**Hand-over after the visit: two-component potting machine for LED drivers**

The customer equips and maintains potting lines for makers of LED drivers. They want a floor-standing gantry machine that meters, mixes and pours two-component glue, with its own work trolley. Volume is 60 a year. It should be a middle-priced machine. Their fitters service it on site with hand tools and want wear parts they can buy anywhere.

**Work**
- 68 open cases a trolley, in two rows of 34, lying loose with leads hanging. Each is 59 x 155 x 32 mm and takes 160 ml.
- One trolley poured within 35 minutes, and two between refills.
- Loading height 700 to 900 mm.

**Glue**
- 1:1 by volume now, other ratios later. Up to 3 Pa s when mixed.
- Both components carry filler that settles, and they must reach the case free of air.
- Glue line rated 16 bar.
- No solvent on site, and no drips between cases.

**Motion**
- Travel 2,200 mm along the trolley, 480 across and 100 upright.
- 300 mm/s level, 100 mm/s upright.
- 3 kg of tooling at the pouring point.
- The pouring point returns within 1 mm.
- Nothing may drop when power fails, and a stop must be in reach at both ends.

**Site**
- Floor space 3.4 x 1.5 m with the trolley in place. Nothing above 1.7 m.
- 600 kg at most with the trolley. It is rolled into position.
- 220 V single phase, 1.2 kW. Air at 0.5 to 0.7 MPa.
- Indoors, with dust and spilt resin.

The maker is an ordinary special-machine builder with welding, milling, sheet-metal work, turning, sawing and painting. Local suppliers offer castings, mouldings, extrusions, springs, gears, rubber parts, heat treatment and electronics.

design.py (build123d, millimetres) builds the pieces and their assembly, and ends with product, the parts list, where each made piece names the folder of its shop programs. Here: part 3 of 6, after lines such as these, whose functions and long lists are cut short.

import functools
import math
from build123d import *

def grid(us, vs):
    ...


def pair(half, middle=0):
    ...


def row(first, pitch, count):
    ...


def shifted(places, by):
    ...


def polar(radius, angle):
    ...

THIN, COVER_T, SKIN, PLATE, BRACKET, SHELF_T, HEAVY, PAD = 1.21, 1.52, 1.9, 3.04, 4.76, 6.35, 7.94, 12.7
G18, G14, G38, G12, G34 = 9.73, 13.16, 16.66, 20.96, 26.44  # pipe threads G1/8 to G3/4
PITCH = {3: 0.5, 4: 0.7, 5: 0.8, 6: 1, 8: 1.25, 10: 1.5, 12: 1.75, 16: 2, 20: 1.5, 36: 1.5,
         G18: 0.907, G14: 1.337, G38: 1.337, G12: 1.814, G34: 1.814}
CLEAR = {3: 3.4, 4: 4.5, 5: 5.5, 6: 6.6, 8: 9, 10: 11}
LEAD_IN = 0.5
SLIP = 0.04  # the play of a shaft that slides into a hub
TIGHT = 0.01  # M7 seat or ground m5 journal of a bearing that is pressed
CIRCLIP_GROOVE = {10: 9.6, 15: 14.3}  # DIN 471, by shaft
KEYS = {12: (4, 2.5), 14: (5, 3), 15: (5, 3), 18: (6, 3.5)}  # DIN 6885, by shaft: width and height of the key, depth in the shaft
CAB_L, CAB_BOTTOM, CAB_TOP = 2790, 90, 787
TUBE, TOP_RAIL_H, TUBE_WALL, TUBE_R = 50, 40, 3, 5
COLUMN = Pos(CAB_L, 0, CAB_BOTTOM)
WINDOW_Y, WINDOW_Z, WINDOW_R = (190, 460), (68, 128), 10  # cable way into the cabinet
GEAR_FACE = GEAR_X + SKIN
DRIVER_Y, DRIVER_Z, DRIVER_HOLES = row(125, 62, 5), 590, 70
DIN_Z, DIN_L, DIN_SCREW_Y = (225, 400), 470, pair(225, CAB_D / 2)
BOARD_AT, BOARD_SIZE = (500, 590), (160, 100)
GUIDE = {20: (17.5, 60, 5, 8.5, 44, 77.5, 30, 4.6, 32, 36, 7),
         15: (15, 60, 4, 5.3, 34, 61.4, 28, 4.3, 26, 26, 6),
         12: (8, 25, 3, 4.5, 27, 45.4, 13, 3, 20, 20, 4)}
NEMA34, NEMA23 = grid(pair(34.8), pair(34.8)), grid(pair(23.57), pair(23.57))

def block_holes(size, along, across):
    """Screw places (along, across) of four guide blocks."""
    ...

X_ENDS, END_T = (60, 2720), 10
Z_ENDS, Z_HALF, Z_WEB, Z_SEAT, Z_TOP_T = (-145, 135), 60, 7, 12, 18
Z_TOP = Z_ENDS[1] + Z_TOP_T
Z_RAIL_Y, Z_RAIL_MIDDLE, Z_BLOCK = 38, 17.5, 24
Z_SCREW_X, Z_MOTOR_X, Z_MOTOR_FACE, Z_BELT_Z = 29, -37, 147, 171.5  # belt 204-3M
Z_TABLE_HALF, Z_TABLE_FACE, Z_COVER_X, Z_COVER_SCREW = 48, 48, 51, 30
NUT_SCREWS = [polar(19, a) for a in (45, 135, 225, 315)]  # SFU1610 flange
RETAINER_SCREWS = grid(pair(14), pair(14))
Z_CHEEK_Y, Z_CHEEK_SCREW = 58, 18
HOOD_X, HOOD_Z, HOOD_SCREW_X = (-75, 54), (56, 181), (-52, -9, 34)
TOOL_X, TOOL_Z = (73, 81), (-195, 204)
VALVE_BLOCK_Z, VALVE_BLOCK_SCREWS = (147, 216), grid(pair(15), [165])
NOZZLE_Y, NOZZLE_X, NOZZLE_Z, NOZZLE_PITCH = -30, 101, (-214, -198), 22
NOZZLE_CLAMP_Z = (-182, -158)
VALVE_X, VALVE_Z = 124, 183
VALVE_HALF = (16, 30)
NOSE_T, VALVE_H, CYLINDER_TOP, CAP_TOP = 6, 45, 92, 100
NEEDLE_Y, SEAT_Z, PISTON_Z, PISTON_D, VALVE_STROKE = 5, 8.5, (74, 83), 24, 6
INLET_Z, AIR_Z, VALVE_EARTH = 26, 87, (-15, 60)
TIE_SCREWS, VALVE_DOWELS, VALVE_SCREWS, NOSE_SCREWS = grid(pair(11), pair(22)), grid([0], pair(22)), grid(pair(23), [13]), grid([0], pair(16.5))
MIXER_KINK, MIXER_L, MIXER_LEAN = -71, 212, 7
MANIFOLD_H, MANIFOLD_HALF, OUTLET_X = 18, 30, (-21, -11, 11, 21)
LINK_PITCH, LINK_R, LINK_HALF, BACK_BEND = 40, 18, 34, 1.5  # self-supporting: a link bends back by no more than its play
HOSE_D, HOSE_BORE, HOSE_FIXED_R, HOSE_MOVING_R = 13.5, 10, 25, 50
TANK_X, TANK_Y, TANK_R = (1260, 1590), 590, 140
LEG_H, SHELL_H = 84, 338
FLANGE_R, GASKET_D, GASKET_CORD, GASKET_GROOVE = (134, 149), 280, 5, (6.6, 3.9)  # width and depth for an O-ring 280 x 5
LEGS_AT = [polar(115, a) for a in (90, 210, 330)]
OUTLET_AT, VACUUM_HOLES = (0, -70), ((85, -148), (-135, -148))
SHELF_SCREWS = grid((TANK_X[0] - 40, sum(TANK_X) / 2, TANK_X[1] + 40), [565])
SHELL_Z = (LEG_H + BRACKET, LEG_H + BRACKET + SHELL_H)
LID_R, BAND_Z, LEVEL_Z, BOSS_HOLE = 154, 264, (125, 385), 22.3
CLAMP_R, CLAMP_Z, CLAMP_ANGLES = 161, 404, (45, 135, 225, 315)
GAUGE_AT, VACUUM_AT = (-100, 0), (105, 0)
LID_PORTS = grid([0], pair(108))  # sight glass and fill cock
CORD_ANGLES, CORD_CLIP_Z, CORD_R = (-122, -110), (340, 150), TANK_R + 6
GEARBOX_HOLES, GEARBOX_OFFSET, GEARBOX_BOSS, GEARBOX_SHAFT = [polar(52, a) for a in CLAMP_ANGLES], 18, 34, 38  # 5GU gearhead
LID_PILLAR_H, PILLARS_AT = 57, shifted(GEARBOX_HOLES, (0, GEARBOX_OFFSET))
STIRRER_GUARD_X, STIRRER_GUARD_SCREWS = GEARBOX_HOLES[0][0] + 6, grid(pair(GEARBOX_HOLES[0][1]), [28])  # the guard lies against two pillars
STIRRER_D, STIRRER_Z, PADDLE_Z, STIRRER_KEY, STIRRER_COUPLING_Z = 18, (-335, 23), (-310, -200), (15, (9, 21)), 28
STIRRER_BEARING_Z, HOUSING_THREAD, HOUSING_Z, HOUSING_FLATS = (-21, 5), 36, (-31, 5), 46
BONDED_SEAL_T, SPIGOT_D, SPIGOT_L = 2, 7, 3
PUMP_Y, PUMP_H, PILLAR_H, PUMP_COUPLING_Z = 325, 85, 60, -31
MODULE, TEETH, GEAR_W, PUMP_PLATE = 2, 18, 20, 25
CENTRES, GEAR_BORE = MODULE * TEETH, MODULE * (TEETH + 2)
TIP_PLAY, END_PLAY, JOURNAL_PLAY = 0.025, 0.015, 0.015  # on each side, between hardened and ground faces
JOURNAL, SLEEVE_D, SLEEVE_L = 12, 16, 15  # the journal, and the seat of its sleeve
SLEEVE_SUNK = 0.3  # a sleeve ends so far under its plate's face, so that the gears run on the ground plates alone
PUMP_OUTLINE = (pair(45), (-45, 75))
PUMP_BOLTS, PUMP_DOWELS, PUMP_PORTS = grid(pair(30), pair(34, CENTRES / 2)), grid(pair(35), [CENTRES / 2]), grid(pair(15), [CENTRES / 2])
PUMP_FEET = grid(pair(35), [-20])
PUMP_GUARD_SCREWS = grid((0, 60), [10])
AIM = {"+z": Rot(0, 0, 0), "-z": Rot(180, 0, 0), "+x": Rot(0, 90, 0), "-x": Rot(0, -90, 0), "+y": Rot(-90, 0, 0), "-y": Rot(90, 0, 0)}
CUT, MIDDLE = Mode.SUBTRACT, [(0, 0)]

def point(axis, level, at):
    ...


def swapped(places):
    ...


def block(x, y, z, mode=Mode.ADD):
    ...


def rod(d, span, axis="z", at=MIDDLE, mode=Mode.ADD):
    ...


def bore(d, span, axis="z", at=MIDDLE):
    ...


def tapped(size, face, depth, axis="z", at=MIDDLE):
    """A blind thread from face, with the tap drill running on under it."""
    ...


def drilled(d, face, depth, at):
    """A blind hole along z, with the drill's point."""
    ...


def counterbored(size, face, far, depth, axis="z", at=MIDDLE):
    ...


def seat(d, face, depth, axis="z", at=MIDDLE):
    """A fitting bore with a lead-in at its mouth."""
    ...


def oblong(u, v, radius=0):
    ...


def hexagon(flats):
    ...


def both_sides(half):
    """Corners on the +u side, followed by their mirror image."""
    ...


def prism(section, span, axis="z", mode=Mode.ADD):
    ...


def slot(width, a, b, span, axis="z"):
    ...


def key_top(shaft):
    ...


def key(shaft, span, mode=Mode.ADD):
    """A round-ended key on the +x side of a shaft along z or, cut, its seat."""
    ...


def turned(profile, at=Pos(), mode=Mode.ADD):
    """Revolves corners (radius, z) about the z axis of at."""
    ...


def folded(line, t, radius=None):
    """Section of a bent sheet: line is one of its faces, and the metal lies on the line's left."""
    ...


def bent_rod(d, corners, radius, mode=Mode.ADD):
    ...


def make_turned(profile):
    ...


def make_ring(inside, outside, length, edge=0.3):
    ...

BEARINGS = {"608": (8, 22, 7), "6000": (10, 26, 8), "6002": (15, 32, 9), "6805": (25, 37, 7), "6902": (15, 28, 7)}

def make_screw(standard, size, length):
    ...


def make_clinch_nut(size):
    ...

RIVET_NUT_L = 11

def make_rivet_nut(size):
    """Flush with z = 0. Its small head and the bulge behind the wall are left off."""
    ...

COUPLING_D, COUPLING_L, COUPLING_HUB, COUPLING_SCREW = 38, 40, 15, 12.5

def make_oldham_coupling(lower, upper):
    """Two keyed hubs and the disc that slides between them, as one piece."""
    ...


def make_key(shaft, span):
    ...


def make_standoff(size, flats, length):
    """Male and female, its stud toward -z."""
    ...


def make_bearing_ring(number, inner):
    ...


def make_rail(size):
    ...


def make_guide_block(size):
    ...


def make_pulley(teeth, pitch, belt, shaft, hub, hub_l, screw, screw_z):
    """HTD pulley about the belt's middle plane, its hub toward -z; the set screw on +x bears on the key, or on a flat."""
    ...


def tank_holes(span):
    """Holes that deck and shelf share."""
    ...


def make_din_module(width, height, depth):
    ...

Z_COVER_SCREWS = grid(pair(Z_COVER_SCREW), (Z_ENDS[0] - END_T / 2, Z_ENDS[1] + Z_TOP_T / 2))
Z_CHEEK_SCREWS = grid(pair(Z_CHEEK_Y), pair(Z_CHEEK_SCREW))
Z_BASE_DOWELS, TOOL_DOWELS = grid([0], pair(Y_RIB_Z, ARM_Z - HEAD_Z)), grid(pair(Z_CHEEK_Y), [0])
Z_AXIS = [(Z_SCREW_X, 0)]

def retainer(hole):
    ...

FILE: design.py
def make_ball_screw():
    """Held at the top; its foot floats in the lower bearing."""
    low, high = Z_ENDS
    with BuildPart() as screw:
        turned([(0, low - 10.5), (4.6, low - 10.5), (5, low - 10.1), (5, low - 9.4), (4.8, low - 9.4), (4.8, low - 8.3), (5, low - 8.3),
                (5, low + 0.5), (7, low + 0.5), (7, low + 4), (8, low + 5), (8, high - 6), (7, high - 5), (7, high),
                (5, high), (5, Z_TOP + 6.3), (4, Z_TOP + 6.3), (4, Z_BELT_Z + 5), (0, Z_BELT_Z + 5)])
        block((3, 7), pair(4), (Z_BELT_Z - 12, Z_BELT_Z + 6), CUT)
    return screw.part


def make_ball_nut():
    """Its flange lies under z = 0."""
    with BuildPart() as nut:
        rod(48, (-10, 0))
        block(pair(20), pair(24), (-10, 0), Mode.INTERSECT)
        rod(28, (0, 47))
        bore(16.1, (-10, 47))
        bore(CLEAR[5], (-10, 0), at=NUT_SCREWS)
    return nut.part


def make_z_table():
    under = Z_SEAT + GUIDE[12][6]
    with BuildPart() as table:
        prism(swapped(both_sides([(24, 10), (24, under), (52.5, under), (52.5, 37), (66, 37), (66, Z_TABLE_FACE)])), pair(Z_TABLE_HALF))
        block((10, under), (0, Z_RAIL_Y - GUIDE[12][4] / 2), pair(Z_TABLE_HALF))  # meets the side of two blocks
        seat(5, Z_TABLE_FACE, -11, "x", TOOL_DOWELS)
        bore(28.5, (-Z_TABLE_HALF, 2), at=Z_AXIS)
        bore(18.5, pair(Z_TABLE_HALF), at=Z_AXIS)
        tapped(5, -Z_TABLE_HALF, 12, at=shifted(NUT_SCREWS, Z_AXIS[0]))
        counterbored(3, Z_TABLE_FACE, under, 10, "x", swapped(block_holes(12, Z_BLOCK, Z_RAIL_Y)))
        bore(5, (37, Z_TABLE_FACE), "x", Z_CHEEK_SCREWS)
    return table.part

def make_z_cheek():
    with BuildPart() as cheek:
        block((0, TOOL_X[0] - Z_TABLE_FACE), pair(6), pair(30))
        bore(CLEAR[5], (0, TOOL_X[0]), "x", grid([0], pair(Z_CHEEK_SCREW)))
        seat(5, 0, TOOL_X[0], "x")
    return cheek.part


def make_z_cover():
    with BuildPart() as cover:
        prism(oblong(pair(50), (Z_ENDS[0] - END_T, Z_TOP), 2), (0, PLATE), "x")
        bore(CLEAR[4], (0, PLATE), "x", Z_COVER_SCREWS)
    return cover.part


def make_hood():
    half, (low, top) = Z_HALF + THIN, HOOD_Z
    with BuildPart() as hood:
        prism(folded([(half, Z_ENDS[1]), (half, top), (-half, top), (-half, low)], THIN), HOOD_X, "x")
        prism(folded([(0, top), (HOOD_X[0] - 4, top), (HOOD_X[0] - 4, Z_ENDS[1] + 2)], THIN), pair(half - 4), "y")
        block((-1, HOOD_X[1]), pair(half), (low, Z_ENDS[1]), CUT)
        bore(CLEAR[4], pair(half), "y", grid(HOOD_SCREW_X, [Z_ENDS[1] + Z_TOP_T / 2]))
        bore(15, (-half, 0), "y", [(-21, 96)])  # vent before the motor
    return hood.part


TOOL_T = TOOL_X[1] - TOOL_X[0]


def make_tool_plate():
    with BuildPart() as plate:
        prism(oblong(pair(64), TOOL_Z, 4), (0, TOOL_T), "x")
        bore(CLEAR[5], (0, TOOL_T), "x", Z_CHEEK_SCREWS + VALVE_BLOCK_SCREWS)
        seat(5, 0, TOOL_T, "x", TOOL_DOWELS)
        slot(CLEAR[5], (NOZZLE_Y, NOZZLE_CLAMP_Z[0] - 4), (NOZZLE_Y, NOZZLE_CLAMP_Z[1] + 30), (0, TOOL_T), "x")  # sets the needles' height
    return plate.part


def make_valve_block():
    thick = VALVE_X - VALVE_HALF[0] - TOOL_X[1]
    with BuildPart() as spacer:
        block((0, thick), pair(VALVE_HALF[1]), VALVE_BLOCK_Z)
        tapped(5, 0, 13, "x", VALVE_BLOCK_SCREWS)
        tapped(5, thick, -13, "x", shifted(VALVE_SCREWS, (0, VALVE_Z)))
    return spacer.part


NOZZLE_BAR_SCREWS, NOZZLE_BAR_SUNK = grid(pair(NOZZLE_PITCH), [sum(NOZZLE_Z) / 2]), 4.5
NOZZLES_AT = grid([NOZZLE_X], row(NOZZLE_Y - 1.5 * NOZZLE_PITCH, NOZZLE_PITCH, 4))


def make_nozzle_arm():
    with BuildPart() as arm:
        prism(oblong(pair(30), (NOZZLE_Z[0], -67), 3), (0, TOOL_T), "x")
        bore(5, (0, TOOL_T), "x", grid([0], NOZZLE_CLAMP_Z))
        counterbored(4, 0, TOOL_T, NOZZLE_BAR_SUNK, "x", NOZZLE_BAR_SCREWS)
    return arm.part


def make_nozzle_bar():
    root = TOOL_X[1] + TOOL_T
    with BuildPart() as bar:
        block((0, NOZZLE_X + 7 - root), pair(42), NOZZLE_Z)
        bore(5, NOZZLE_Z, at=shifted(NOZZLES_AT, (-root, -NOZZLE_Y)))
        tapped(4, 0, 10, "x", NOZZLE_BAR_SCREWS)
    return bar.part


def make_wing_screw():
    with BuildPart() as screw:
        turned([(0, -15), (2.5, -15), (2.5, 0), (6, 0), (5, 8), (0, 8)])
        prism(both_sides([(4, 2), (11, 8, 2), (11, 16, 2), (3, 8)]), pair(1.5), "x")
    return screw.part


def make_nozzle():
    return make_turned([(1.2, 6), (2.5, 6), (2.5, 0), (4.5, 0), (4.5, -5), (3, -13), (1.5, -14), (1.5, -24), (1.2, -24)])


# ================================================================ Two-component valve
# Air pushes both needles down until their necks lie in the seats. The spring draws their heads back up through the O-rings,
# which shuts both ways and sucks 0.1 ml back from the nozzles
NEEDLES_AT = grid([0], pair(NEEDLE_Y))
NEEDLE_D, NECK_D, NEEDLE_HEAD, NECK_TOP, NEEDLE_LAND = 3.94, 2, 4, 12.5, 4.3
SEAL_D, SEAL_GROOVE, BUSH_L, CHAMBER_D, SEAT_D, SEAT_T = 7.5, 2.8, 5.2, 6, 8.5, 5  # grooves for O-rings 4 x 2, squeezed 11%
NOSE_R, NOSE_THREAD, NOSE_SHOULDER, NOSE_D, NOSE_END, FIN_T, FIN_H, OUTLET_D = 22, 20, -10, 15.5, -16, 2, 6, 3.5
SPRING_FLOOR, KEEPER_Z, KEEPER_SCREWS = 50, PISTON_Z[0] - COVER_T, grid(pair(4.8), [0])
SPRING_D, SPRING_WIRE, SPRING_COILS, SPRING_FREE = 20, 2, 4.5, 36  # 84 N shut, 121 N open; air at 5 bar pushes with 225 N
PISTON_GROOVE, CAP_RING, CAP_CORD, CAP_RECESS = 19.5, 26, 1.5, 1.15


def valve_slab(span):
    prism(oblong(pair(VALVE_HALF[0]), pair(VALVE_HALF[1]), 2), span)


def make_valve_body():
    with BuildPart() as body:
        valve_slab((NOSE_T, VALVE_H))
        bore(SEAT_D, (NOSE_T, SEAT_Z), at=NEEDLES_AT)
        bore(SEAL_D, (NOSE_T, SEAT_Z + SEAL_GROOVE), at=NEEDLES_AT)
        bore(NEEDLE_LAND, (NOSE_T, VALVE_H), at=NEEDLES_AT)
        bore(CHAMBER_D, (SEAT_Z + NEEDLE_HEAD, VALVE_H), at=NEEDLES_AT)
        seat(SEAL_D, VALVE_H, -BUSH_L - SEAL_GROOVE, at=NEEDLES_AT)
        for side in (1, -1):
            tapped(G14, side * VALVE_HALF[1], -side * 9, "y", [(0, INLET_Z)])
            bore(4.5, (side * NEEDLE_Y, side * VALVE_HALF[1]), "y", [(0, INLET_Z)])
        bore(CLEAR[5], pair(VALVE_HALF[0]), "x", VALVE_SCREWS)
        tapped(4, VALVE_H, -9, at=TIE_SCREWS)
        tapped(4, NOSE_T, 7, at=NOSE_SCREWS)
        seat(4, VALVE_H, -6, at=VALVE_DOWELS)
    return body.part


def nose_profile():
    r, spigot, tip = NOSE_THREAD / 2, NOSE_D / 2, NOSE_END - FIN_H
    return [(0, tip), (spigot - LEAD_IN, tip), (spigot, tip + LEAD_IN), (spigot, NOSE_SHOULDER), (r - 1, NOSE_SHOULDER), (r, NOSE_SHOULDER + 1), (r, -2.5),
            (r - 1.1, -2.5), (r - 1.1, 0), (NOSE_R, 0), (NOSE_R, NOSE_T), (0, NOSE_T)]


def make_valve_nose():
    """Leads A and B into the mixer's bell on the two sides of a fin."""
    with BuildPart() as nose:
        turned(nose_profile())
        for side in (1, -1):
            block((side * VALVE_HALF[0], side * NOSE_R), pair(NOSE_R), (0, NOSE_T), CUT)
            block(pair(NOSE_D), (side * FIN_T / 2, side * NOSE_D), (NOSE_END - FIN_H, NOSE_END), CUT)
        bore(SEAT_D, (SEAT_Z - SEAT_T, NOSE_T), at=NEEDLES_AT)
        bore(CHAMBER_D, (0.5, NOSE_T), at=NEEDLES_AT)
        bore(OUTLET_D, (NOSE_END, NOSE_T), at=NEEDLES_AT)
        bore(CLEAR[4], (0, NOSE_T), at=NOSE_SCREWS)
    return nose.part


def make_valve_cylinder():
    span = (VALVE_H, CYLINDER_TOP)
    with BuildPart() as cylinder:
        valve_slab(span)
        seat(PISTON_D, CYLINDER_TOP, PISTON_Z[0] - VALVE_STROKE - CYLINDER_TOP)
        bore(SPRING_D + 1, (SPRING_FLOOR, CYLINDER_TOP))
        bore(CLEAR[4], span, at=NEEDLES_AT + TIE_SCREWS)
        seat(4, VALVE_H, 6, at=VALVE_DOWELS)
        bore(5, (0, VALVE_HALF[0]), "x", [(0, AIR_Z)])
        bore(2, (0, VALVE_HALF[0]), "x", [(0, SPRING_FLOOR + 2)])  # vent and weep hole
        tapped(4, -VALVE_HALF[0], 8, "x", [VALVE_EARTH])
    return cylinder.part


def make_valve_cap():
    span = (CYLINDER_TOP, CAP_TOP)
    with BuildPart() as cap:
        valve_slab(span)
        bore(CAP_RING + 2 * CAP_CORD, (CYLINDER_TOP, CYLINDER_TOP + CAP_RECESS))
        bore(6, span)
        bore(CLEAR[4], span, at=TIE_SCREWS)
    return cap.part


LIFT_SCREW_L = 45


def make_lift_screw():
    """Threaded to its head, for the locknut."""
    with BuildPart() as screw:
        turned([(0, -LIFT_SCREW_L), (2.4, -LIFT_SCREW_L), (3, 0.6 - LIFT_SCREW_L), (3, 0), (0, 0)])
        prism(hexagon(10), (0, 4))
    return screw.part


def make_valve_piston():
    r, root, height = PISTON_D / 2 - 0.05, PISTON_GROOVE / 2, PISTON_Z[1] - PISTON_Z[0]
    low, high = pair(1.65, height / 2)
    with BuildPart() as piston:  # its O-ring is squeezed 10% and fitted with silicone grease
        turned([(0, 0), (r - LEAD_IN, 0), (r, LEAD_IN), (r, low), (root, low), (root, high), (r, high), (r, height - LEAD_IN), (r - LEAD_IN, height), (0, height)])
        drilled(CLEAR[4], 0, 2.5, NEEDLES_AT)
        tapped(3, 0, 5.2, at=KEEPER_SCREWS)
    return piston.part


def make_needle_keeper():
    """Forks both needles by their grooves, so that each finds its own guide."""
    with BuildPart() as keeper:
        rod(SPRING_D + 0.4, (0, COVER_T))
        for side in (1, -1):
            slot(3, (0, side * (NEEDLE_Y - 0.2)), (0, side * SPRING_D), (0, COVER_T))
        bore(CLEAR[3], (0, COVER_T), at=KEEPER_SCREWS)
    return keeper.part


def needle_profile(d):
    r, neck, (low, high) = d / 2, NECK_D / 2, pair(0.8, KEEPER_Z + COVER_T / 2 - SEAT_Z)
    return [(0, -0.3), (r - 0.4, -0.3), (r, 0.4), (r, NEEDLE_HEAD), (neck, NEEDLE_HEAD + 2), (neck, NECK_TOP), (r, NECK_TOP + 2),
            (r, low), (1.3, low), (1.3, high), (r, high), (r, high + 1.7), (r - 0.3, high + 2), (0, high + 2)]


def make_valve_needle():
    return make_turned(needle_profile(NEEDLE_D))


def make_valve_seat():
    """Backs the lower O-ring, and seals and locates the nose. The press closes its bore by 0.1, which leaves the needle 0.25."""
    r, way, land = (SEAT_D + 0.09) / 2, CHAMBER_D / 2, NEEDLE_LAND / 2
    return make_turned([(way, 0), (r - 0.3, 0), (r, 0.3), (r, SEAT_T - 0.3), (r - 0.3, SEAT_T), (land, SEAT_T), (land, SEAT_T - 0.6), (way, SEAT_T - 1.8)])


def make_guide_bush():
    """Guides a needle and shuts the groove of its upper O-ring. It slips into its seat, and the cylinder keeps it there."""
    return make_ring(4, SEAL_D - SLIP, BUSH_L)


def make_valve_spring():
    with BuildPart() as spring:
        rod(SPRING_D, (0, KEEPER_Z - SPRING_FLOOR))
        bore(SPRING_D - 2 * SPRING_WIRE, (0, KEEPER_Z))
    return spring.part


def make_o_ring(inside, cord):
    with BuildPart() as ring:
        Torus((inside + cord) / 2, cord / 2)
    return ring.part


MIXER_D, MIXER_BORE, BELL_R, BELL_END = 12, 10, 9, -27


def make_mixer_sleeve():
    r, tube, thread_end = NOSE_THREAD / 2, MIXER_D / 2 + 0.3, NOSE_SHOULDER - 0.5
    return make_turned([(r, -1.5), (11.5, -1.5), (11.5, -11), (10.5, -12), (10.5, -33), (7.5, -36), (7.5, MIXER_KINK + 6), (tube, MIXER_KINK + 4),
                        (tube, BELL_END), (BELL_R + 0.1, BELL_END), (BELL_R + 0.1, thread_end), (r, thread_end)])


def make_mixer_tube():
    """Static mixer; the hoses under it hold it a little out of plumb. Its elements are left out."""
    def along(length):
        x, z = polar(length, MIXER_LEAN - 90)
        return (x, 0, MIXER_KINK + z)
    throat, fin = MIXER_BORE / 2 + 0.5, NOSE_END - FIN_H
    with BuildPart() as mixer:
        rod(2 * BELL_R, (BELL_END, NOSE_SHOULDER))
        bent_rod(MIXER_D, [(0, 0, fin), along(0), along(MIXER_L - 16)], 60)
        with Locations(Pos(along(MIXER_L)) * Rot(0, -MIXER_LEAN, 0)):
            rod(8, (1, 17))
            bore(5.5, (1, 20))
        bent_rod(MIXER_BORE, [(0, 0, 0), along(0), along(MIXER_L - 18)], 60, CUT)
        turned([(0, NOSE_SHOULDER), (NOSE_D / 2, NOSE_SHOULDER), (NOSE_D / 2, fin), (throat, fin - 3), (0, fin - 3)], mode=CUT)
    return mixer.part


def make_mixer_fitting():
    """Its collet grips the mixer's tip, and lets go when the ring on top is pressed."""
    with BuildPart() as fitting:
        rod(G18, (-5, 0))
        prism(hexagon(12), (0, 6))
        rod(11.5, (0, 14))
        bore(8, (1, 14))
        bore(5.5, (-5, 1))
    return fitting.part


GALLERY_Z = -9.5


def make_manifold():
    with BuildPart() as manifold:
        block(pair(MANIFOLD_HALF), pair(8), (-MANIFOLD_H, 0))
        bore(G18, (-5.5, 0))
        bore(8.8, (-7.2, 0))
        bore(3.5, (GALLERY_Z, 0))
        bore(4.2, pair(MANIFOLD_HALF), "x", [(0, GALLERY_Z)])
        for side in (1, -1):
            bore(5, (side * (MANIFOLD_HALF - 6), side * MANIFOLD_HALF), "x", [(0, GALLERY_Z)])
        ports = grid((*OUTLET_X, 0), [0])
        bore(5, (-MANIFOLD_H, 4.5 - MANIFOLD_H), at=ports)
        bore(4.2, (-MANIFOLD_H, 6 - MANIFOLD_H), at=ports)
        bore(3.5, (-MANIFOLD_H, GALLERY_Z), at=ports)
    return manifold.part


def make_drain_plug():
    with BuildPart() as plug:
        prism(hexagon(9), (0, 9))
        rod(5, (-4, 0))
    return plug.part


# ================================================================ Tanks
def make_tank_shelf():
    through = (0, SHELF_T)
    with BuildPart() as shelf:
        prism(oblong((TANK_X[0] - 125, TANK_X[1] + 125), (TANK_Y - 100, TANK_Y + 140), 15), through)
        tank_holes(through)
        bore(CLEAR[8], through, at=[p for x in TANK_X for p in shifted(LEGS_AT[:1], (x, TANK_Y))])
        bore(CLEAR[6], through, at=SHELF_SCREWS)
    return shelf.part


def make_tank_leg():
    with BuildPart() as leg:
        rod(25, (0, LEG_H))
        chamfer(leg.edges().filter_by(GeomType.CIRCLE), LEAD_IN)
        tapped(8, 0, 16)
    return leg.part


def make_tank_base():
    with BuildPart() as base:
        rod(2 * TANK_R + 6, (0, BRACKET))
        bore(20, (0, BRACKET), at=[OUTLET_AT])
    return base.part


OUTLET_L = 125


def make_tank_outlet():
    """Hangs from z = 0 and ends in G3/4."""
    r = G34 / 2
    return make_turned([(10, 0), (13.5, 0), (13.5, 24 - OUTLET_L), (r, 23 - OUTLET_L), (r, 1.5 - OUTLET_L), (r - 1.5, -OUTLET_L), (10, -OUTLET_L)])


def rolled(radius, height):
    """A rolled ring of SKIN, its seam toward +y."""
    rod(2 * radius, (0, height))
    bore(2 * (radius - SKIN), (0, height))


def make_tank_shell():
    with BuildPart() as shell:
        rolled(TANK_R, SHELL_H)
        bore(BOSS_HOLE, (-TANK_R, 0), "y", [(0, z - SHELL_Z[0]) for z in LEVEL_Z])
    return shell.part


BAND_H, BAND_R = 14, TANK_R + SKIN + 0.1


def make_tank_band():
    with BuildPart() as band:
        rolled(BAND_R, BAND_H)
    return band.part


GASKET_R = (GASKET_D + GASKET_CORD) / 2


def make_tank_flange():
    """The lid is pulled down onto its face, which squeezes the O-ring by 22%."""
    width, depth = GASKET_GROOVE
    with BuildPart() as flange:
        turned(oblong(FLANGE_R, (0, HEAVY)))
        turned(oblong(pair(width / 2, GASKET_R), (HEAVY - depth, HEAVY)), mode=CUT)
    return flange.part


def make_cord_clip():
    """Its pad lies on the +x side of the shell."""
    with BuildPart() as clip:
        block((TANK_R - 1, TANK_R + 1.5), pair(8), pair(8))
        block((TANK_R, CORD_R), pair(3), pair(4))
        rod(9, pair(4), at=[(CORD_R, 0)])
        bore(6, pair(4), at=[(CORD_R, 0)])
        block((CORD_R, CORD_R + 5), pair(2), pair(4), CUT)
        bore(2 * TANK_R, pair(8))
    return clip.part


def make_sensor_boss():
    return make_ring(G14, 22, 12)


def make_level_sensor():
    return make_turned([(0, -22), (4, -18), (4, -12), (G14 / 2, -12), (G14 / 2, 0), (11, 0), (11, 8, 2), (0, 8)])


CLEVIS_REACH, CLEVIS_HALF, CLEVIS_PIN_AT, RIB_GAP = 31, 12, [(CLAMP_R - TANK_R, 0)], 10


def make_clevis():
    """Its back lies on x = 0 against the shell."""
    with BuildPart() as clevis:
        prism(folded([(CLEVIS_REACH, 25), (0, 25), (0, -25), (CLEVIS_REACH, -25)], PLATE), pair(CLEVIS_HALF))
        bore(8, pair(25), "y", CLEVIS_PIN_AT)
    return clevis.part


def make_clevis_rib():
    """Carries the pin close beside the bolt's eye, and leads the pull up into the flange."""
    top = SHELL_Z[1] - CLAMP_Z
    with BuildPart() as rib:
        prism([(PLATE, -CLEVIS_HALF), (CLEVIS_REACH, -CLEVIS_HALF, 3), (CLEVIS_REACH, CLEVIS_HALF, 3), (FLANGE_R[1] - TANK_R, top), (0, top), (0, CLEVIS_HALF), (PLATE, CLEVIS_HALF)],
              pair(BRACKET / 2), "y")
        bore(8, pair(BRACKET), "y", CLEVIS_PIN_AT)
    return rib.part


SWING_BOLT_L = 47


def make_swing_bolt():
    with BuildPart() as bolt:
        rod(18, pair(4.5), "y")
        rod(8, (0, SWING_BOLT_L))
        bore(8.1, pair(5), "y")
    return bolt.part


def make_eye_nut():
    with BuildPart() as nut:
        turned([(0, 0), (10, 0), (10, 4), (8, 9), (0, 9)])
        with Locations((0, 0, 21)):
            Torus(14, 4, rotation=(90, 0, 0))
        bore(8, (0, 14))
    return nut.part


def make_tank_lid():
    """Its upper face is z = 0."""
    through = (-HEAVY, 0)
    with BuildPart() as lid:
        with BuildSketch():
            Circle(LID_R)
            with PolarLocations(CLAMP_R - 5, len(CLAMP_ANGLES), CLAMP_ANGLES[0]):
                RectangleRounded(40, 34, 6)
        extrude(amount=-HEAVY)
        for angle in CLAMP_ANGLES:
            slot(CLEAR[8], polar(CLAMP_R, angle), polar(CLAMP_R + 25, angle), through)
        bore(HOUSING_THREAD, through)
        bore(G34, through, at=LID_PORTS)
        drilled(SPIGOT_D, 0, -SPIGOT_L - 0.5, PILLARS_AT)  # blind, so that the lid holds vacuum
        bore(G14, through, at=[GAUGE_AT])
        bore(G38, through, at=[VACUUM_AT])
    return lid.part


def make_seal_housing():
    """Hangs through the lid. Seats for two 6902 on the two sides of a rib, and under them for a lip seal 18 x 30 x 7."""
    (_, outside, width), (foot, top), thread = BEARINGS["6902"], HOUSING_Z, HOUSING_THREAD / 2
    r, (low, high) = (outside - TIGHT) / 2, (z - BONDED_SEAL_T for z in STIRRER_BEARING_Z)
    with BuildPart() as housing:
        turned([(15 + LEAD_IN, foot), (thread - 1.1, foot), (thread - 1.1, -12), (thread, -11), (thread, -2.5), (thread - 1.1, -2.5), (thread - 1.1, 0), (25, 0), (25, top),
                (r + LEAD_IN, top), (r, top - LEAD_IN), (r, high - width), (r - 1.5, high - width), (r - 1.5, low + width), (r, low + width),
                (r, low - 1 + LEAD_IN), (r + LEAD_IN, low - 1), (15, low - 1), (15, foot + LEAD_IN)])
        for side in (1, -1):
            block((side * HOUSING_FLATS / 2, side * HOUSING_FLATS), pair(15), (1, top), CUT)
    return housing.part


def make_stirrer_spacer():
    """Lies between the inner rings."""
    return make_ring(15.2, 19, STIRRER_BEARING_Z[1] - STIRRER_BEARING_Z[0] - 2 * BEARINGS["6902"][2])


def make_sight_glass():
    with BuildPart() as glass:
        rod(G34, (-8, 0))
        prism(hexagon(32), (0, 8))
        bore(20, (-8, 2))
        bore(20, (7, 8))
    return glass.part


def make_fill_cock():
    """The tank's vacuum draws glue through it from a drum, so the lid stays on. Its ball is shut."""
    with BuildPart() as cock:
        rod(G34, (-8, 0))
        prism(hexagon(32), (0, 44))
        rod(38, (10, 36))
        rod(20, (44, 70))
        rod(10, (0, 30), "y", [(0, 23)])
        block((-8, 40), (30, 33), pair(8, 23))
        bore(16, (-8, 12))
        bore(16, (34, 70))
    return cock.part


def make_lid_pillar():
    r = SPIGOT_D / 2 - 0.05
    with BuildPart() as pillar:
        turned([(0, -SPIGOT_L), (r - LEAD_IN, -SPIGOT_L), (r, LEAD_IN - SPIGOT_L), (r, 0), (6, 0), (6, LID_PILLAR_H - LEAD_IN), (5.5, LID_PILLAR_H), (0, LID_PILLAR_H)])
        tapped(6, LID_PILLAR_H, -13)
        bore(4, pair(6), "x", [(0, STIRRER_GUARD_SCREWS[0][1])])  # thread for the coupling's guard
    return pillar.part


def make_pillar():
    with BuildPart() as pillar:
        turned([(0, -7.5), (2.3, -7.5), (3, -6.8), (3, -1.6), (2.3, -1.6), (2.3, 0), (6, 0), (6, PILLAR_H - LEAD_IN), (5.5, PILLAR_H), (0, PILLAR_H)])
        tapped(6, PILLAR_H, -13)
        bore(4.5, pair(6), "x", [(0, 15)])  # for a tommy bar
    return pillar.part


def make_stirrer_plate():
    with BuildPart() as plate:
        prism(oblong(pair(49), pair(49, GEARBOX_OFFSET), 6), (0, BRACKET))
        bore(GEARBOX_BOSS + 0.4, (0, BRACKET))
        bore(CLEAR[6], (0, BRACKET), at=PILLARS_AT)
    return plate.part


def make_stirrer_guard():
    """Two of them close the space between lid and stirrer plate. Each comes off cornerwise, and then upward."""
    x, y = STIRRER_GUARD_X, 45
    with BuildPart() as guard:
        prism(folded([(x, y - 2), (x, -y), (1.5 - x, -y)], COVER_T), (1, LID_PILLAR_H - 1))
        bore(CLEAR[4], (x, x + COVER_T), "x", STIRRER_GUARD_SCREWS)
    return guard.part


GEARBOX_H = 62


def make_stirrer_motor(height, side):
    """Gear motor standing on its flange; its middle lies toward that side of y from the shaft."""
    shaft, cowl = [(0, -side * GEARBOX_OFFSET)], height - 44
    with BuildPart() as motor:
        for span, inset in (((0, GEARBOX_H - 13), 0), ((0, GEARBOX_H), 0.8), ((GEARBOX_H - 12, GEARBOX_H), 0)):  # gearbox, seam and motor flange
            prism(oblong(pair(45 - inset), pair(45 - inset), 6), span)
        rod(GEARBOX_BOSS, (-7, 0), at=shaft)
        turned([(0, GEARBOX_H), (42, GEARBOX_H), (42, cowl), (45, cowl), (45, height, 6), (0, height)])
        turned([(0, 0), (4, 0), (4, 47, 1.5), (0, 47)], Pos(0, 0, cowl + 18) * AIM["-y"])  # screw of the fan cowl
        prism(oblong(pair(24), (GEARBOX_H + 2, GEARBOX_H + 46), 6), (-48, -30), "y")  # terminal box and its cover
        prism(oblong(pair(22), (GEARBOX_H + 4, GEARBOX_H + 44), 5), (-50, -48), "y")
        bore(CLEAR[6], (0, GEARBOX_H), at=GEARBOX_HOLES)
        bore(15.1, (-7, 10), at=shaft)
        bore(50, (10, 30), at=shaft)
    return motor.part


def make_stirrer_output():
    with BuildPart() as shaft:
        rod(15, (-GEARBOX_SHAFT, 11))
        rod(49, (10.1, 29.9))
        key(15, (2 - GEARBOX_SHAFT, 27 - GEARBOX_SHAFT))
    return shaft.part


STIRRER_JOURNAL = BEARINGS["6902"][0] - TIGHT


def stirrer_shaft_profile(stock=0):
    r, bar, groove, (low, high), (shoulder, clip) = STIRRER_JOURNAL / 2 + stock, STIRRER_D / 2, CIRCLIP_GROOVE[15] / 2, STIRRER_Z, STIRRER_BEARING_Z
    return [(0, low), (bar, low), (bar, shoulder - 1), (bar - LEAD_IN, shoulder), (r, shoulder), (r, clip), (groove, clip), (groove, clip + 1.1), (r, clip + 1.1),
            (r, high - LEAD_IN), (7, high), (0, high)]


def make_stirrer_shaft():
    """Slides up through seal and bearings to its shoulder, and hangs on a circlip."""
    with BuildPart() as shaft:
        turned(stirrer_shaft_profile())
        key(*STIRRER_KEY, CUT)
    return shaft.part


def make_paddle():
    with BuildPart() as paddle:
        prism(oblong(pair(110), pair(20), 8), (0, PLATE), "y")
    return paddle.part


GAUGE_Z = 116


def make_gauge_tee():
    """Riser with a vent cock on its -x side."""
    with BuildPart() as tee:
        rod(G14, (-8, 0))
        prism(hexagon(19), (0, 10))
        rod(17, (0, 80))
        rod(15, (-48, 0), "x", [(0, 42)])
        rod(8, (42, 58), at=[(-36, 0)])
        block((-54, -26), pair(4), (56, 61))
        bore(6, (-8, 80))
        bore(G14, (70, 80))
    return tee.part


def make_gauge():
    with BuildPart() as gauge:
        rod(G14, (72, 80))
        block(pair(7), pair(7), (80, 95))
        rod(52, pair(13), "y", [(0, GAUGE_Z)])
        bore(46, (-13, -11), "y", [(0, GAUGE_Z)])
    return gauge.part


def make_ball_valve():
    with BuildPart() as valve:
        prism(hexagon(32), (-62, 0))
        rod(40, (-46, -16))
        rod(10, (-34, 0), "y", [(0, -31)])
        block(pair(8), (-37, -34), (-115, -22))
        bore(20, (-62, 0))
        bore(G34, (-15, 0))
        bore(G34, (-62, -47))
    return valve.part


def make_strainer():
    with BuildPart() as strainer:
        turned([(0, 13), (G34 / 2, 13), (G34 / 2, 0), (17, 0), (17, -70), (10, -70), (10, -95), (0, -95)])
        with Locations(Pos(0, 0, -25) * Rot(0, 135, 0)):
            rod(28, (0, 55))
        bore(15, (-95, 13))
    return strainer.part


# ================================================================ Gear pumps
# Each gives 9.05 ml a turn; at 27 rpm the two fill a case in 20 s. Hose, valve, mixer and needles then take 3.4 bar for each Pa s of the glue.
# The PLC reads both pressures: over 12 bar it slows both pumps together, at 14 bar it stops them, and the relief valves open only at 16.
SHAFTS_AT = grid([0], (0, CENTRES))
PUMP_SEAL_D, DRAIN_AT, FACE_GROOVE, MESH_LAND = 28, (-7, 8.5), (3, 1.5), 5.6
BRACKET_FACE = -PILLAR_H - BRACKET


def make_pump_bracket():
    """NEMA 34 face; the foot lies toward +y."""
    with BuildPart() as bracket:
        prism(folded([(-50, BRACKET_FACE), (PUMP_H, BRACKET_FACE), (PUMP_H, -5)], BRACKET, 5), pair(52), "x")
        bore(73.4, (BRACKET_FACE, -PILLAR_H))
        bore(CLEAR[6], (BRACKET_FACE, -PILLAR_H), at=NEMA34)
        bore(CLEAR[6], (PUMP_H - BRACKET, PUMP_H), "y", PUMP_FEET)
    return bracket.part


def make_pump_guard():
    """A hood over the coupling, screwed to the sides of the front plate; the bracket's foot closes it below."""
    (left, right), (top, foot) = PUMP_OUTLINE
    with BuildPart() as guard:
        prism(folded([(right, foot), (right, top), (left, top), (left, foot)], COVER_T), (1 - PILLAR_H, 18))
        bore(CLEAR[4], pair(right + COVER_T), "x", PUMP_GUARD_SCREWS)
    return guard.part


def relief_grooves(span):
    """Let out the glue that the teeth trap in the mesh."""
    for port, x in zip(PUMP_PORTS, pair((MESH_LAND + FACE_GROOVE[0]) / 2)):
        slot(FACE_GROOVE[0], (x, port[1]), port, span)


def make_pump_front_plate(stock=0):
    groove = (PUMP_PLATE - FACE_GROOVE[1], PUMP_PLATE)
    with BuildPart() as plate:
        prism(oblong(*PUMP_OUTLINE, 8), (0, PUMP_PLATE))
        seat(SLEEVE_D - 2 * stock, PUMP_PLATE, -SLEEVE_L, at=SHAFTS_AT)
        bore(13, (0, PUMP_PLATE))
        seat(PUMP_SEAL_D, 0, 7)  # lip seal 12 x 28 x 7
        bore(PUMP_SEAL_D - 3, (0, 8))
        bore(2, (0, PUMP_PLATE), at=[DRAIN_AT])  # keeps the space behind the seal at suction pressure
        slot(FACE_GROOVE[0], DRAIN_AT, PUMP_PORTS[0], groove)
        relief_grooves(groove)
        bore(8, (0, PUMP_PLATE), at=PUMP_BOLTS)
        seat(5, PUMP_PLATE, -PUMP_PLATE, at=PUMP_DOWELS)
        tapped(6, 0, 9, at=NEMA34)
        for side in (1, -1):
            tapped(4, side * PUMP_OUTLINE[0][1], -side * 8, "x", PUMP_GUARD_SCREWS)
        tapped(3, 0, 8, at=RETAINER_SCREWS)
    return plate.part


def make_seal_retainer():
    return retainer(15)


CORD_D, GROOVE_R, GROOVE_W, GROOVE_H = 2, 24.5, 2.7, 1.5  # O-ring 70 x 2 round the gears


def make_pump_ring():
    with BuildPart() as ring:
        with BuildSketch(Plane.XZ.offset(-CENTRES / 2)), Locations((GROOVE_R, 0)):
            Circle(CORD_D / 2)
        sweep(path=round_gears(GROOVE_R).wire())
    return ring.part


def round_gears(radius):
    with BuildSketch() as track, Locations((0, CENTRES / 2)):
        SlotCenterToCenter(CENTRES, 2 * radius, 90)
    return track.sketch


def make_pump_housing(stock=0):
    with BuildPart() as housing:
        prism(oblong(*PUMP_OUTLINE, 8), (0, GEAR_W))
        bore(GEAR_BORE - 2 * stock, (0, GEAR_W), at=SHAFTS_AT)
        slot(12, *PUMP_PORTS, (0, GEAR_W))
        for span in ((0, GROOVE_H), (GEAR_W - GROOVE_H, GEAR_W)):
            prism(round_gears(GROOVE_R + GROOVE_W / 2) - round_gears(GROOVE_R - GROOVE_W / 2), span, mode=CUT)
        bore(CLEAR[8], (0, GEAR_W), at=PUMP_BOLTS)
        seat(5, GEAR_W, -GEAR_W, at=PUMP_DOWELS)
    return housing.part


def make_pump_cover(stock=0):
    with BuildPart() as cover:
        prism(oblong(*PUMP_OUTLINE, 8), (0, PUMP_PLATE))
        seat(SLEEVE_D - 2 * stock, 0, SLEEVE_L, at=SHAFTS_AT)
        relief_grooves((0, FACE_GROOVE[1]))
        bore(11, (0, PUMP_PLATE), at=PUMP_PORTS)
        bore(15.5, (PUMP_PLATE - 14, PUMP_PLATE), at=PUMP_PORTS)
        bore(G38, (PUMP_PLATE - 10, PUMP_PLATE), at=PUMP_PORTS)
        bore(CLEAR[8], (0, PUMP_PLATE), at=PUMP_BOLTS)
        seat(5, 0, PUMP_PLATE, at=PUMP_DOWELS)
    return cover.part


BACKLASH, SHOULDER_R, TIP_R, JOURNAL_R = 0.1, 0.6, GEAR_BORE / 2 - TIP_PLAY, JOURNAL / 2 - JOURNAL_PLAY


def gear_section():
    """Involute teeth of 20 degrees, the first on +x."""
    pitch_r = CENTRES / 2
    base, root, tip = pitch_r * math.cos(math.radians(20)), pitch_r - 1.25 * MODULE, TIP_R

    def half_angle(r):
        involute = lambda a: math.tan(a) - a
        return math.degrees((math.pi * MODULE / 2 - BACKLASH) / CENTRES + involute(math.radians(20)) - involute(math.acos(base / r)))

    radii = (base, (base + tip) / 2, tip)
    with BuildSketch() as section:
        with BuildLine():
            for middle in row(0, 360 / TEETH, TEETH):
                up, down = ([polar(r, middle + side * half_angle(r)) for r in radii] for side in (-1, 1))
                foot = half_angle(base)
                Line(polar(root, middle - foot), up[0])
                ThreePointArc(*up)
                ThreePointArc(up[-1], polar(tip, middle), down[-1])
                ThreePointArc(*down[::-1])
                Polyline(down[0], polar(root, middle + foot), polar(root, middle + 360 / TEETH - foot))
        make_face()
    return section.sketch


def gear_shaft_profile(reach):
    r, end = JOURNAL_R, GEAR_W + SLEEVE_L - 1
    return [(0, -reach), (r - LEAD_IN, -reach), (r, LEAD_IN - reach), (r, end - LEAD_IN), (r - LEAD_IN, end), (0, end)]


DRIVE_GEAR_REACH, IDLER_GEAR_REACH = PUMP_PLATE + 26, SLEEVE_L - 1
PUMP_KEY = (JOURNAL, (2 - DRIVE_GEAR_REACH, 14 - DRIVE_GEAR_REACH))


def gear_on_shaft(reach):
    prism(gear_section(), (END_PLAY, GEAR_W - END_PLAY))
    turned(gear_shaft_profile(reach))
    fillet([e for e in edges().filter_by(GeomType.CIRCLE).filter_by_position(Axis.Z, 0, GEAR_W) if e.is_closed], SHOULDER_R)


def make_pump_drive_gear():
    with BuildPart() as gear:
        gear_on_shaft(DRIVE_GEAR_REACH)
        key(*PUMP_KEY, CUT)
    return gear.part


def make_pump_idler_gear():
    with BuildPart() as gear:
        gear_on_shaft(IDLER_GEAR_REACH)
    return gear.part

def make_pump_sleeve():
    """Pressed to the floor of its seat; the plate's face is z = 0. The press closes its bore by 0.05."""
    a, b, relief = (JOURNAL + 0.05) / 2, (SLEEVE_D + 0.06) / 2, SHOULDER_R + 0.1
    return make_turned([(a, SLEEVE_SUNK + relief), (a + relief, SLEEVE_SUNK), (b, SLEEVE_SUNK), (b, SLEEVE_L - LEAD_IN), (b - LEAD_IN, SLEEVE_L), (a, SLEEVE_L)])


PORT_L, BRANCH_Z, BRANCH_L, GAUGE_PORT, TRANSMITTER_L = 45, 20, 28, 22, 50


def make_port_fitting(hose, way, relief=False):
    """Swivel tee with its thread toward -z, its hose on +z and the by-pass on +x."""
    with BuildPart() as fitting:
        rod(G38, (-8, 0))
        prism(hexagon(20), (0, 7))
        rod(22, (7, 32))
        rod(hose + 3, (32, PORT_L))
        rod(13, (0, BRANCH_L), "x", [(0, BRANCH_Z)])
        if relief:
            rod(18, (-GAUGE_PORT, 52), "y", [(0, BRANCH_Z)])  # gauge port and spring bonnet
            bore(G14, (-GAUGE_PORT, 10 - GAUGE_PORT), "y", [(0, BRANCH_Z)])
            bore(6, (-GAUGE_PORT, 0), "y", [(0, BRANCH_Z)])
        else:
            bore(6, (0, BRANCH_L), "x", [(0, BRANCH_Z)])
        bore(way, (-8, PORT_L))
    return fitting.part


def make_pressure_transmitter():
    """Its thread toward -z; the lead leaves an angled M12 plug toward +x."""
    with BuildPart() as transmitter:
        rod(G14, (-9, 0))
        prism(hexagon(22), (0, 8))
        rod(20, (8, 36))
        rod(14, (36, TRANSMITTER_L))
        rod(10, (0, 20), "x", [(0, TRANSMITTER_L - 7)])
    return transmitter.part


# ================================================================ Parts list
NAVY, CREAM, BLUE, BLACK, GREY = "#161f4a paint", "#d3d9b8 paint", "#1d55c4 paint", "#2a292c paint", "#85878a paint"
FRAME_STEEL, NAVY_SHEET, CREAM_SHEET, BLACK_SHEET = ("mild steel S235", NAVY), ("steel DC01", NAVY), ("steel DC01", CREAM), ("steel DC01", BLACK)
BLUE_STEEL, ZINC_STEEL, STAINLESS = ("mild steel S235", BLUE), ("mild steel S235", "zinc steel"), ("stainless steel 304", "stainless steel")
BLACK_ALLOY, BRIGHT_ALLOY = ("aluminium 6061-T6", "#2a292c anodised"), ("aluminium 6061-T6", "aluminium")
BLACK_PROFILE, BRIGHT_PROFILE = ("aluminium 6063-T6", "#2a292c anodised"), ("aluminium 6063-T6", "aluminium")
BLACK_STRIP, SHAFT_STEEL, GEAR_STEEL = ("aluminium 5052-H32", "#2a292c anodised"), ("steel C45", "steel"), ("alloy steel 42CrMo4", "steel")
PUMP_STEEL = ("case-hardening steel 16MnCr5", "blackened steel")
PIECES, PLACES, SHAPES, BODIES = {}, {}, {}, {"frame": []}


def fitted(name, shape, places, body, entry):
    """Enters a piece in the list and gives its copies; several bodies share the copies evenly, in order."""
    PIECES[name], PLACES[name], SHAPES[name] = entry, places, shape
    bodies = [body] if isinstance(body, str) else body
    for k in range(len(places)):
        BODIES.setdefault(bodies[k * len(bodies) // len(places)], []).append(f"{name}-{k + 1}")
    return [place * shape for place in places]


def made(name, shape, stock, places, body="frame", **more):
    return fitted(name, shape, places, body, {"folder": name.lower().replace(" ", "_"), "material": stock[0], "finish": stock[1], **more})


def bought(name, shape, sold_as, finish, places, body="frame", **more):
    return fitted(name, shape, places, body, {"bought": sold_as, "finish": finish, **more})


def screws(name, sold_as, places, body="frame", **more):
    standard, size = sold_as.split(" M")
    return fitted(name, make_screw(standard, *map(int, size.split("x"))), places, body, {"bought": sold_as, **more})


def clinch_nuts(name, size, places, body="frame"):
    return bought(name, make_clinch_nut(size), f"CLINCH M{size}", "zinc steel", places, body)


def rivet_nuts(name, size, places):
    return bought(name, make_rivet_nut(size), f"flush knurled rivet nut M{size}", "zinc steel", places, material="steel", threads=threads(size, (-TUBE_WALL, -RIVET_NUT_L)))


def ring(name, number, inner, places, body="frame"):
    return fitted(name, make_bearing_ring(number, inner), places, body, {"bought": f"BEARING {number}"})


def on(frames, way, level=0, at=MIDDLE, turn=0):
    """Places in each frame whose z points that way, at that level of the axis."""
    frames = frames if isinstance(frames, list) else [frames]
    return [frame * Pos(point(way, level, p)) * AIM[way] * Rot(0, 0, turn) for frame in frames for p in at]


def threads(size, span, axis="z", at=MIDDLE, male=False, pitch=None):
    return [{"male": male, "d": size, "pitch": pitch or PITCH[size], "from": point(axis, span[0], p), "to": point(axis, span[1], p)} for p in at]


def stud(size, length, pitch=None):
    return threads(size, (0, -length), male=True, pitch=pitch)


def guide_rails(name, size, places, body="frame"):
    return bought(name, make_rail(size), GUIDE_NAME[size], "steel", places, body, material="steel")


def guide_blocks(name, size, places, body):
    _, _, screw, _, _, _, top, _, across, along, depth = GUIDE[size]
    return bought(name, make_guide_block(size), GUIDE_NAME[size], "steel", places, body, grams={20: 300, 15: 180, 12: 54}[size],
                  threads=threads(screw, (top, top - depth), at=grid(pair(along / 2), pair(across / 2))))


def pulleys(name, sizes, places, body):
    teeth, pitch, belt, shaft, hub, hub_l, screw, screw_z = sizes
    sold_as = f"timing pulley HTD {pitch}M, {teeth} teeth, {belt} wide, bore {shaft}" + " with keyway" * (shaft in KEYS) + f", hub {hub}" * (hub_l > 0)
    return bought(name, make_pulley(*sizes), sold_as, "aluminium", places, body,
                  material="aluminium 6061-T6", threads=threads(screw, (hub / 2, shaft / 2), "x", [(0, screw_z)]))


def keys(name, shaft, span, places, body):
    width = KEYS[shaft][0]
    return bought(name, make_key(shaft, span), f"parallel key DIN 6885 A {width} x {width} x {span[1] - span[0]:g}", "steel", places, body, material="steel")


def standoffs(name, size, flats, length, places, body="frame"):
    return bought(name, make_standoff(size, flats, length), f"steel hexagon standoff M{size} x {length}, male and female", "zinc steel", places, body,
                  material="steel", threads=stud(size, 8) + threads(size, (length, length - 10)))


def couplings(name, lower, upper, places, body):
    return bought(name, make_oldham_coupling(lower, upper), f"Oldham coupling {COUPLING_D} x {COUPLING_L}, 28 N m, bores {lower} and {upper} with keyways", "aluminium", places, body,
                  grams=90, threads=threads(5, (COUPLING_D / 2, key_top(lower) + 0.3), "x", grid([0], pair(COUPLING_SCREW))))


def din_module(name, sold_as, finish, grams, count=1):
    rail, y, *size = DIN_MODULES[name]
    places = on(COLUMN, "+x", GEAR_FACE, grid(row(y, size[0] + DIN_GAP, count), [DIN_Z[rail]]), 90)
    return bought(name, make_din_module(*size), sold_as, finish, places, grams=grams, material="PC-ABS V0")


GUIDE_NAME = {20: "linear guide HGH20CA, rail 2400 with preloaded blocks", 15: "linear guide HGH15CA, rail 640 with blocks", 12: "linear guide MGN12H, rail 225 with blocks"}
X_STEPPER, Y_STEPPER = "stepper motor 86 x 80, 4.5 N m, 48 V 4.2 A", "stepper motor 86 x 118, 8.5 N m, 48 V 4.2 A"
Z_STEPPER = "stepper motor 57 x 76, 1.2 N m, 48 V 2 A, with spring-applied brake 24 V"
PUMP_DRIVE = "stepper motor 86 x 80, 4.5 N m, 48 V 4.2 A, with planetary gearbox 5:1"
STIRRER_DRIVE = [f"gear motor 220 V {watts} W with gearhead 5GU, 50 rpm, and thermal cut-out" for watts in (60, 90)]
BALL_SCREW, THRUST_PAIR = "ball screw SFU1610, machined ends, with nut", "angular contact ball bearing 7000, 10 x 26 x 8"
CASTOR, BRAKED_CASTOR = "swivel castor 56, stem M12", "swivel castor 56 with brake, stem M12"
PENDANT, TOWER, MIXER = "teach pendant 24 V 2 W", "LED signal tower 50, 24 V 3 W", "bell-mouth static mixer, bore 10 x 270, with retaining sleeve M20 x 1.5"
STOP_BUTTON, PUSH_BUTTON, ISOLATOR = "emergency stop button 22 mm, 2 NC, 24 V", "push button 22 mm, 24 V", "rotary isolator switch 220 V 20 A, two poles"
CHAIN, WORK = "self-supporting cable chain 30 x 55, pitch 40", "LED driver case with leads, to be potted"
GLUE_HOSE = f"braided convoluted PTFE hose {HOSE_D} x {HOSE_BORE} for cable chains, 80 bar, least bend radius {HOSE_FIXED_R} fixed and {HOSE_MOVING_R} moving"
DIN_GAP = 3
DIN_MODULES = {  # rail, place, width, height, depth
    "Terminal strip": (0, 185, 160, 56, 48), "Relay block": (0, 299, 62, 80, 64), "Contactor": (0, 356, 45, 80, 86),
    "Mains filter": (0, 453, 45, 90, 70), "Breaker": (0, 505, 36, 86, 72),
    "Drive supply": (1, 480, 86, 125, 128), "Control supply": (1, 395, 40, 125, 114), "Safety relay": (1, 340, 23, 100, 112), "PLC": (1, 210, 150, 90, 76)}
DIN_CLAMPS = [(y + side * (width / 2 + 5.2), DIN_Z[rail])  # at both ends of each row, and beside the heavy supply
              for name, side in (("Terminal strip", -1), ("Breaker", 1), ("PLC", -1), ("Drive supply", 1), ("Drive supply", -1)) for rail, y, width, _, _ in [DIN_MODULES[name]]]


# ================================================================ Words for joins, joints and the order of assembly
WAY = {name: [round(v) for v in turn.z_axis.direction] for name, turn in AIM.items()}


def every(*names):
    return [f"{name}-{k + 1}" for name in names for k in range(len(PLACES[name]))]


def share(name, k, of=2):
    """The copies of a piece that belong to the k-th of several like units."""
    count = len(PLACES[name]) // of
    return every(name)[k * count:(k + 1) * count]


def copies(what):
    return [c for item in ([what] if isinstance(what, str) else what) for c in (every(item) if item in PLACES else [item])]


def place_of(copy):
    name, _, number = copy.rpartition("-")
    return PLACES[name][int(number) - 1]


def joined(how, first, second):
    """A join for each two copies of the two lists that meet."""
    def boxes(what):
        return [(copy, (place_of(copy) * SHAPES[copy.rpartition("-")[0]]).bounding_box()) for copy in copies(what)]

    def meet(a, b):
        shared = sorted(min(p, q) - max(u, v) for p, q, u, v in zip(a.max, b.max, a.min, b.min))
        return shared[0] > -0.1 and shared[1] > 0.5

    others = boxes(second)
    return [[a, b, how] for a, box in boxes(first) for b, other in others if meet(box, other)]


def put(what, way="+z", travel=150):
    """One step; way is an axis or a place whose z is meant."""
    return [{"put": copies(what), "from": WAY[way] if isinstance(way, str) else [round(v, 4) for v in way.z_axis.direction], "travel": travel}]


def put_each(what, ways, travel=150):
    return [step for copy, way in zip(copies(what), ways) for step in put(copy, way, travel)]


def drive(*what, travel=80):
    """Screws, nuts and pins, each along its own axis."""
    steps = []
    for item in what:
        by_way = {}
        for copy in copies(item):
            by_way.setdefault(tuple(round(v, 4) + 0 for v in place_of(copy).z_axis.direction), []).append(copy)
        steps += [{"put": some, "from": way, "travel": travel} for way, some in by_way.items()]
    return steps


def bearing(name, k, way, travel=150):
    return put([f"{name} inner-{k}", f"{name} outer-{k}"], way, travel)


def laid(what, how="wound"):
    return [{"put": copies(what), "in_place": how}]


def unit(name, steps, way="+z", travel=200):
    """Built on the bench, then fitted."""
    return [{"group": name, "steps": steps}] + put("@" + name, way, travel)


def joint(kind, body, parent, place, way, **more):
    return {"name": body, "type": kind, "on": parent, "moves": body, "at": list(place.position), "axis": WAY[way], **more}


def chain_hinges(bodies, places, headings, radius, way, lying=1):
    """The first links, lying in number, rest on their trough or tray and can't bend back."""
    back, most = -BACK_BEND, math.ceil(math.degrees(LINK_PITCH / radius))
    bends = [after - before for before, after in zip([0] + headings, headings)]
    return [joint("hinge", body, parent, place, way, range=[back * (k >= lying) - bend, most - bend], limp=True)
            for k, (parent, body, place, bend) in enumerate(zip(bodies, bodies[1:], places, bends))]


def link_angles(bodies, drawn, moved):
    turns = [b - a for a, b in zip(drawn, moved)]
    return {body: turn - before for body, turn, before in zip(bodies, turns, [0] + turns)}


# ================================================================ Words for hoses and cables
RISER_X, WINDOW_MIDDLE = CAB_L + 180, CAB_BOTTOM + sum(WINDOW_Z) / 2


def spot(frame, x, y, z):
    return tuple((frame * Pos(x, y, z)).position)


def lead(d, finish, *way, ease=8):
    """A cable along corners, rounded over up to ease diameters. A name among them is the body that carries the legs after it."""
    corners, body = [], "frame"
    for item in way:
        if isinstance(item, str):
            body = item
        else:
            corners.append((body, Vector(item)))
    through, last = [], len(corners) - 2
    for k, ((body, a), (_, b)) in enumerate(zip(corners, corners[1:])):
        length, heading = (b - a).length, (b - a).normalized()
        bend = min(ease * d, length if k in (0, last) else length / 2)
        start, end = bend * (k > 0), length - bend * (k < last)
        for along in (start, end) if end - start > 1 else [end if k else start]:
            through.append([body, [round(v, 2) for v in a + heading * along], [round(v, 4) for v in heading]])
    return {"d": d, "finish": finish, "through": through}


def terminal(name, along=0, up=0):
    rail, y, _, _, depth = DIN_MODULES[name]
    return spot(COLUMN, GEAR_FACE + depth, y + along, DIN_Z[rail] + up)


def driver_plug(k, up):
    return spot(COLUMN, GEAR_FACE + (106 if up > 0 else 108), DRIVER_Y[k] + 11, DRIVER_Z + up)


def board_plug(along, up):
    return spot(COLUMN, GEAR_FACE + 11.6, BOARD_AT[0] + along, BOARD_AT[1] + up)


def landing(end):
    """From behind the column's door onto a terminal."""
    return (RISER_X, *end[1:]), end


def jumper(d, finish, start, end):
    return lead(d, finish, *landing(start)[::-1], *landing(end))
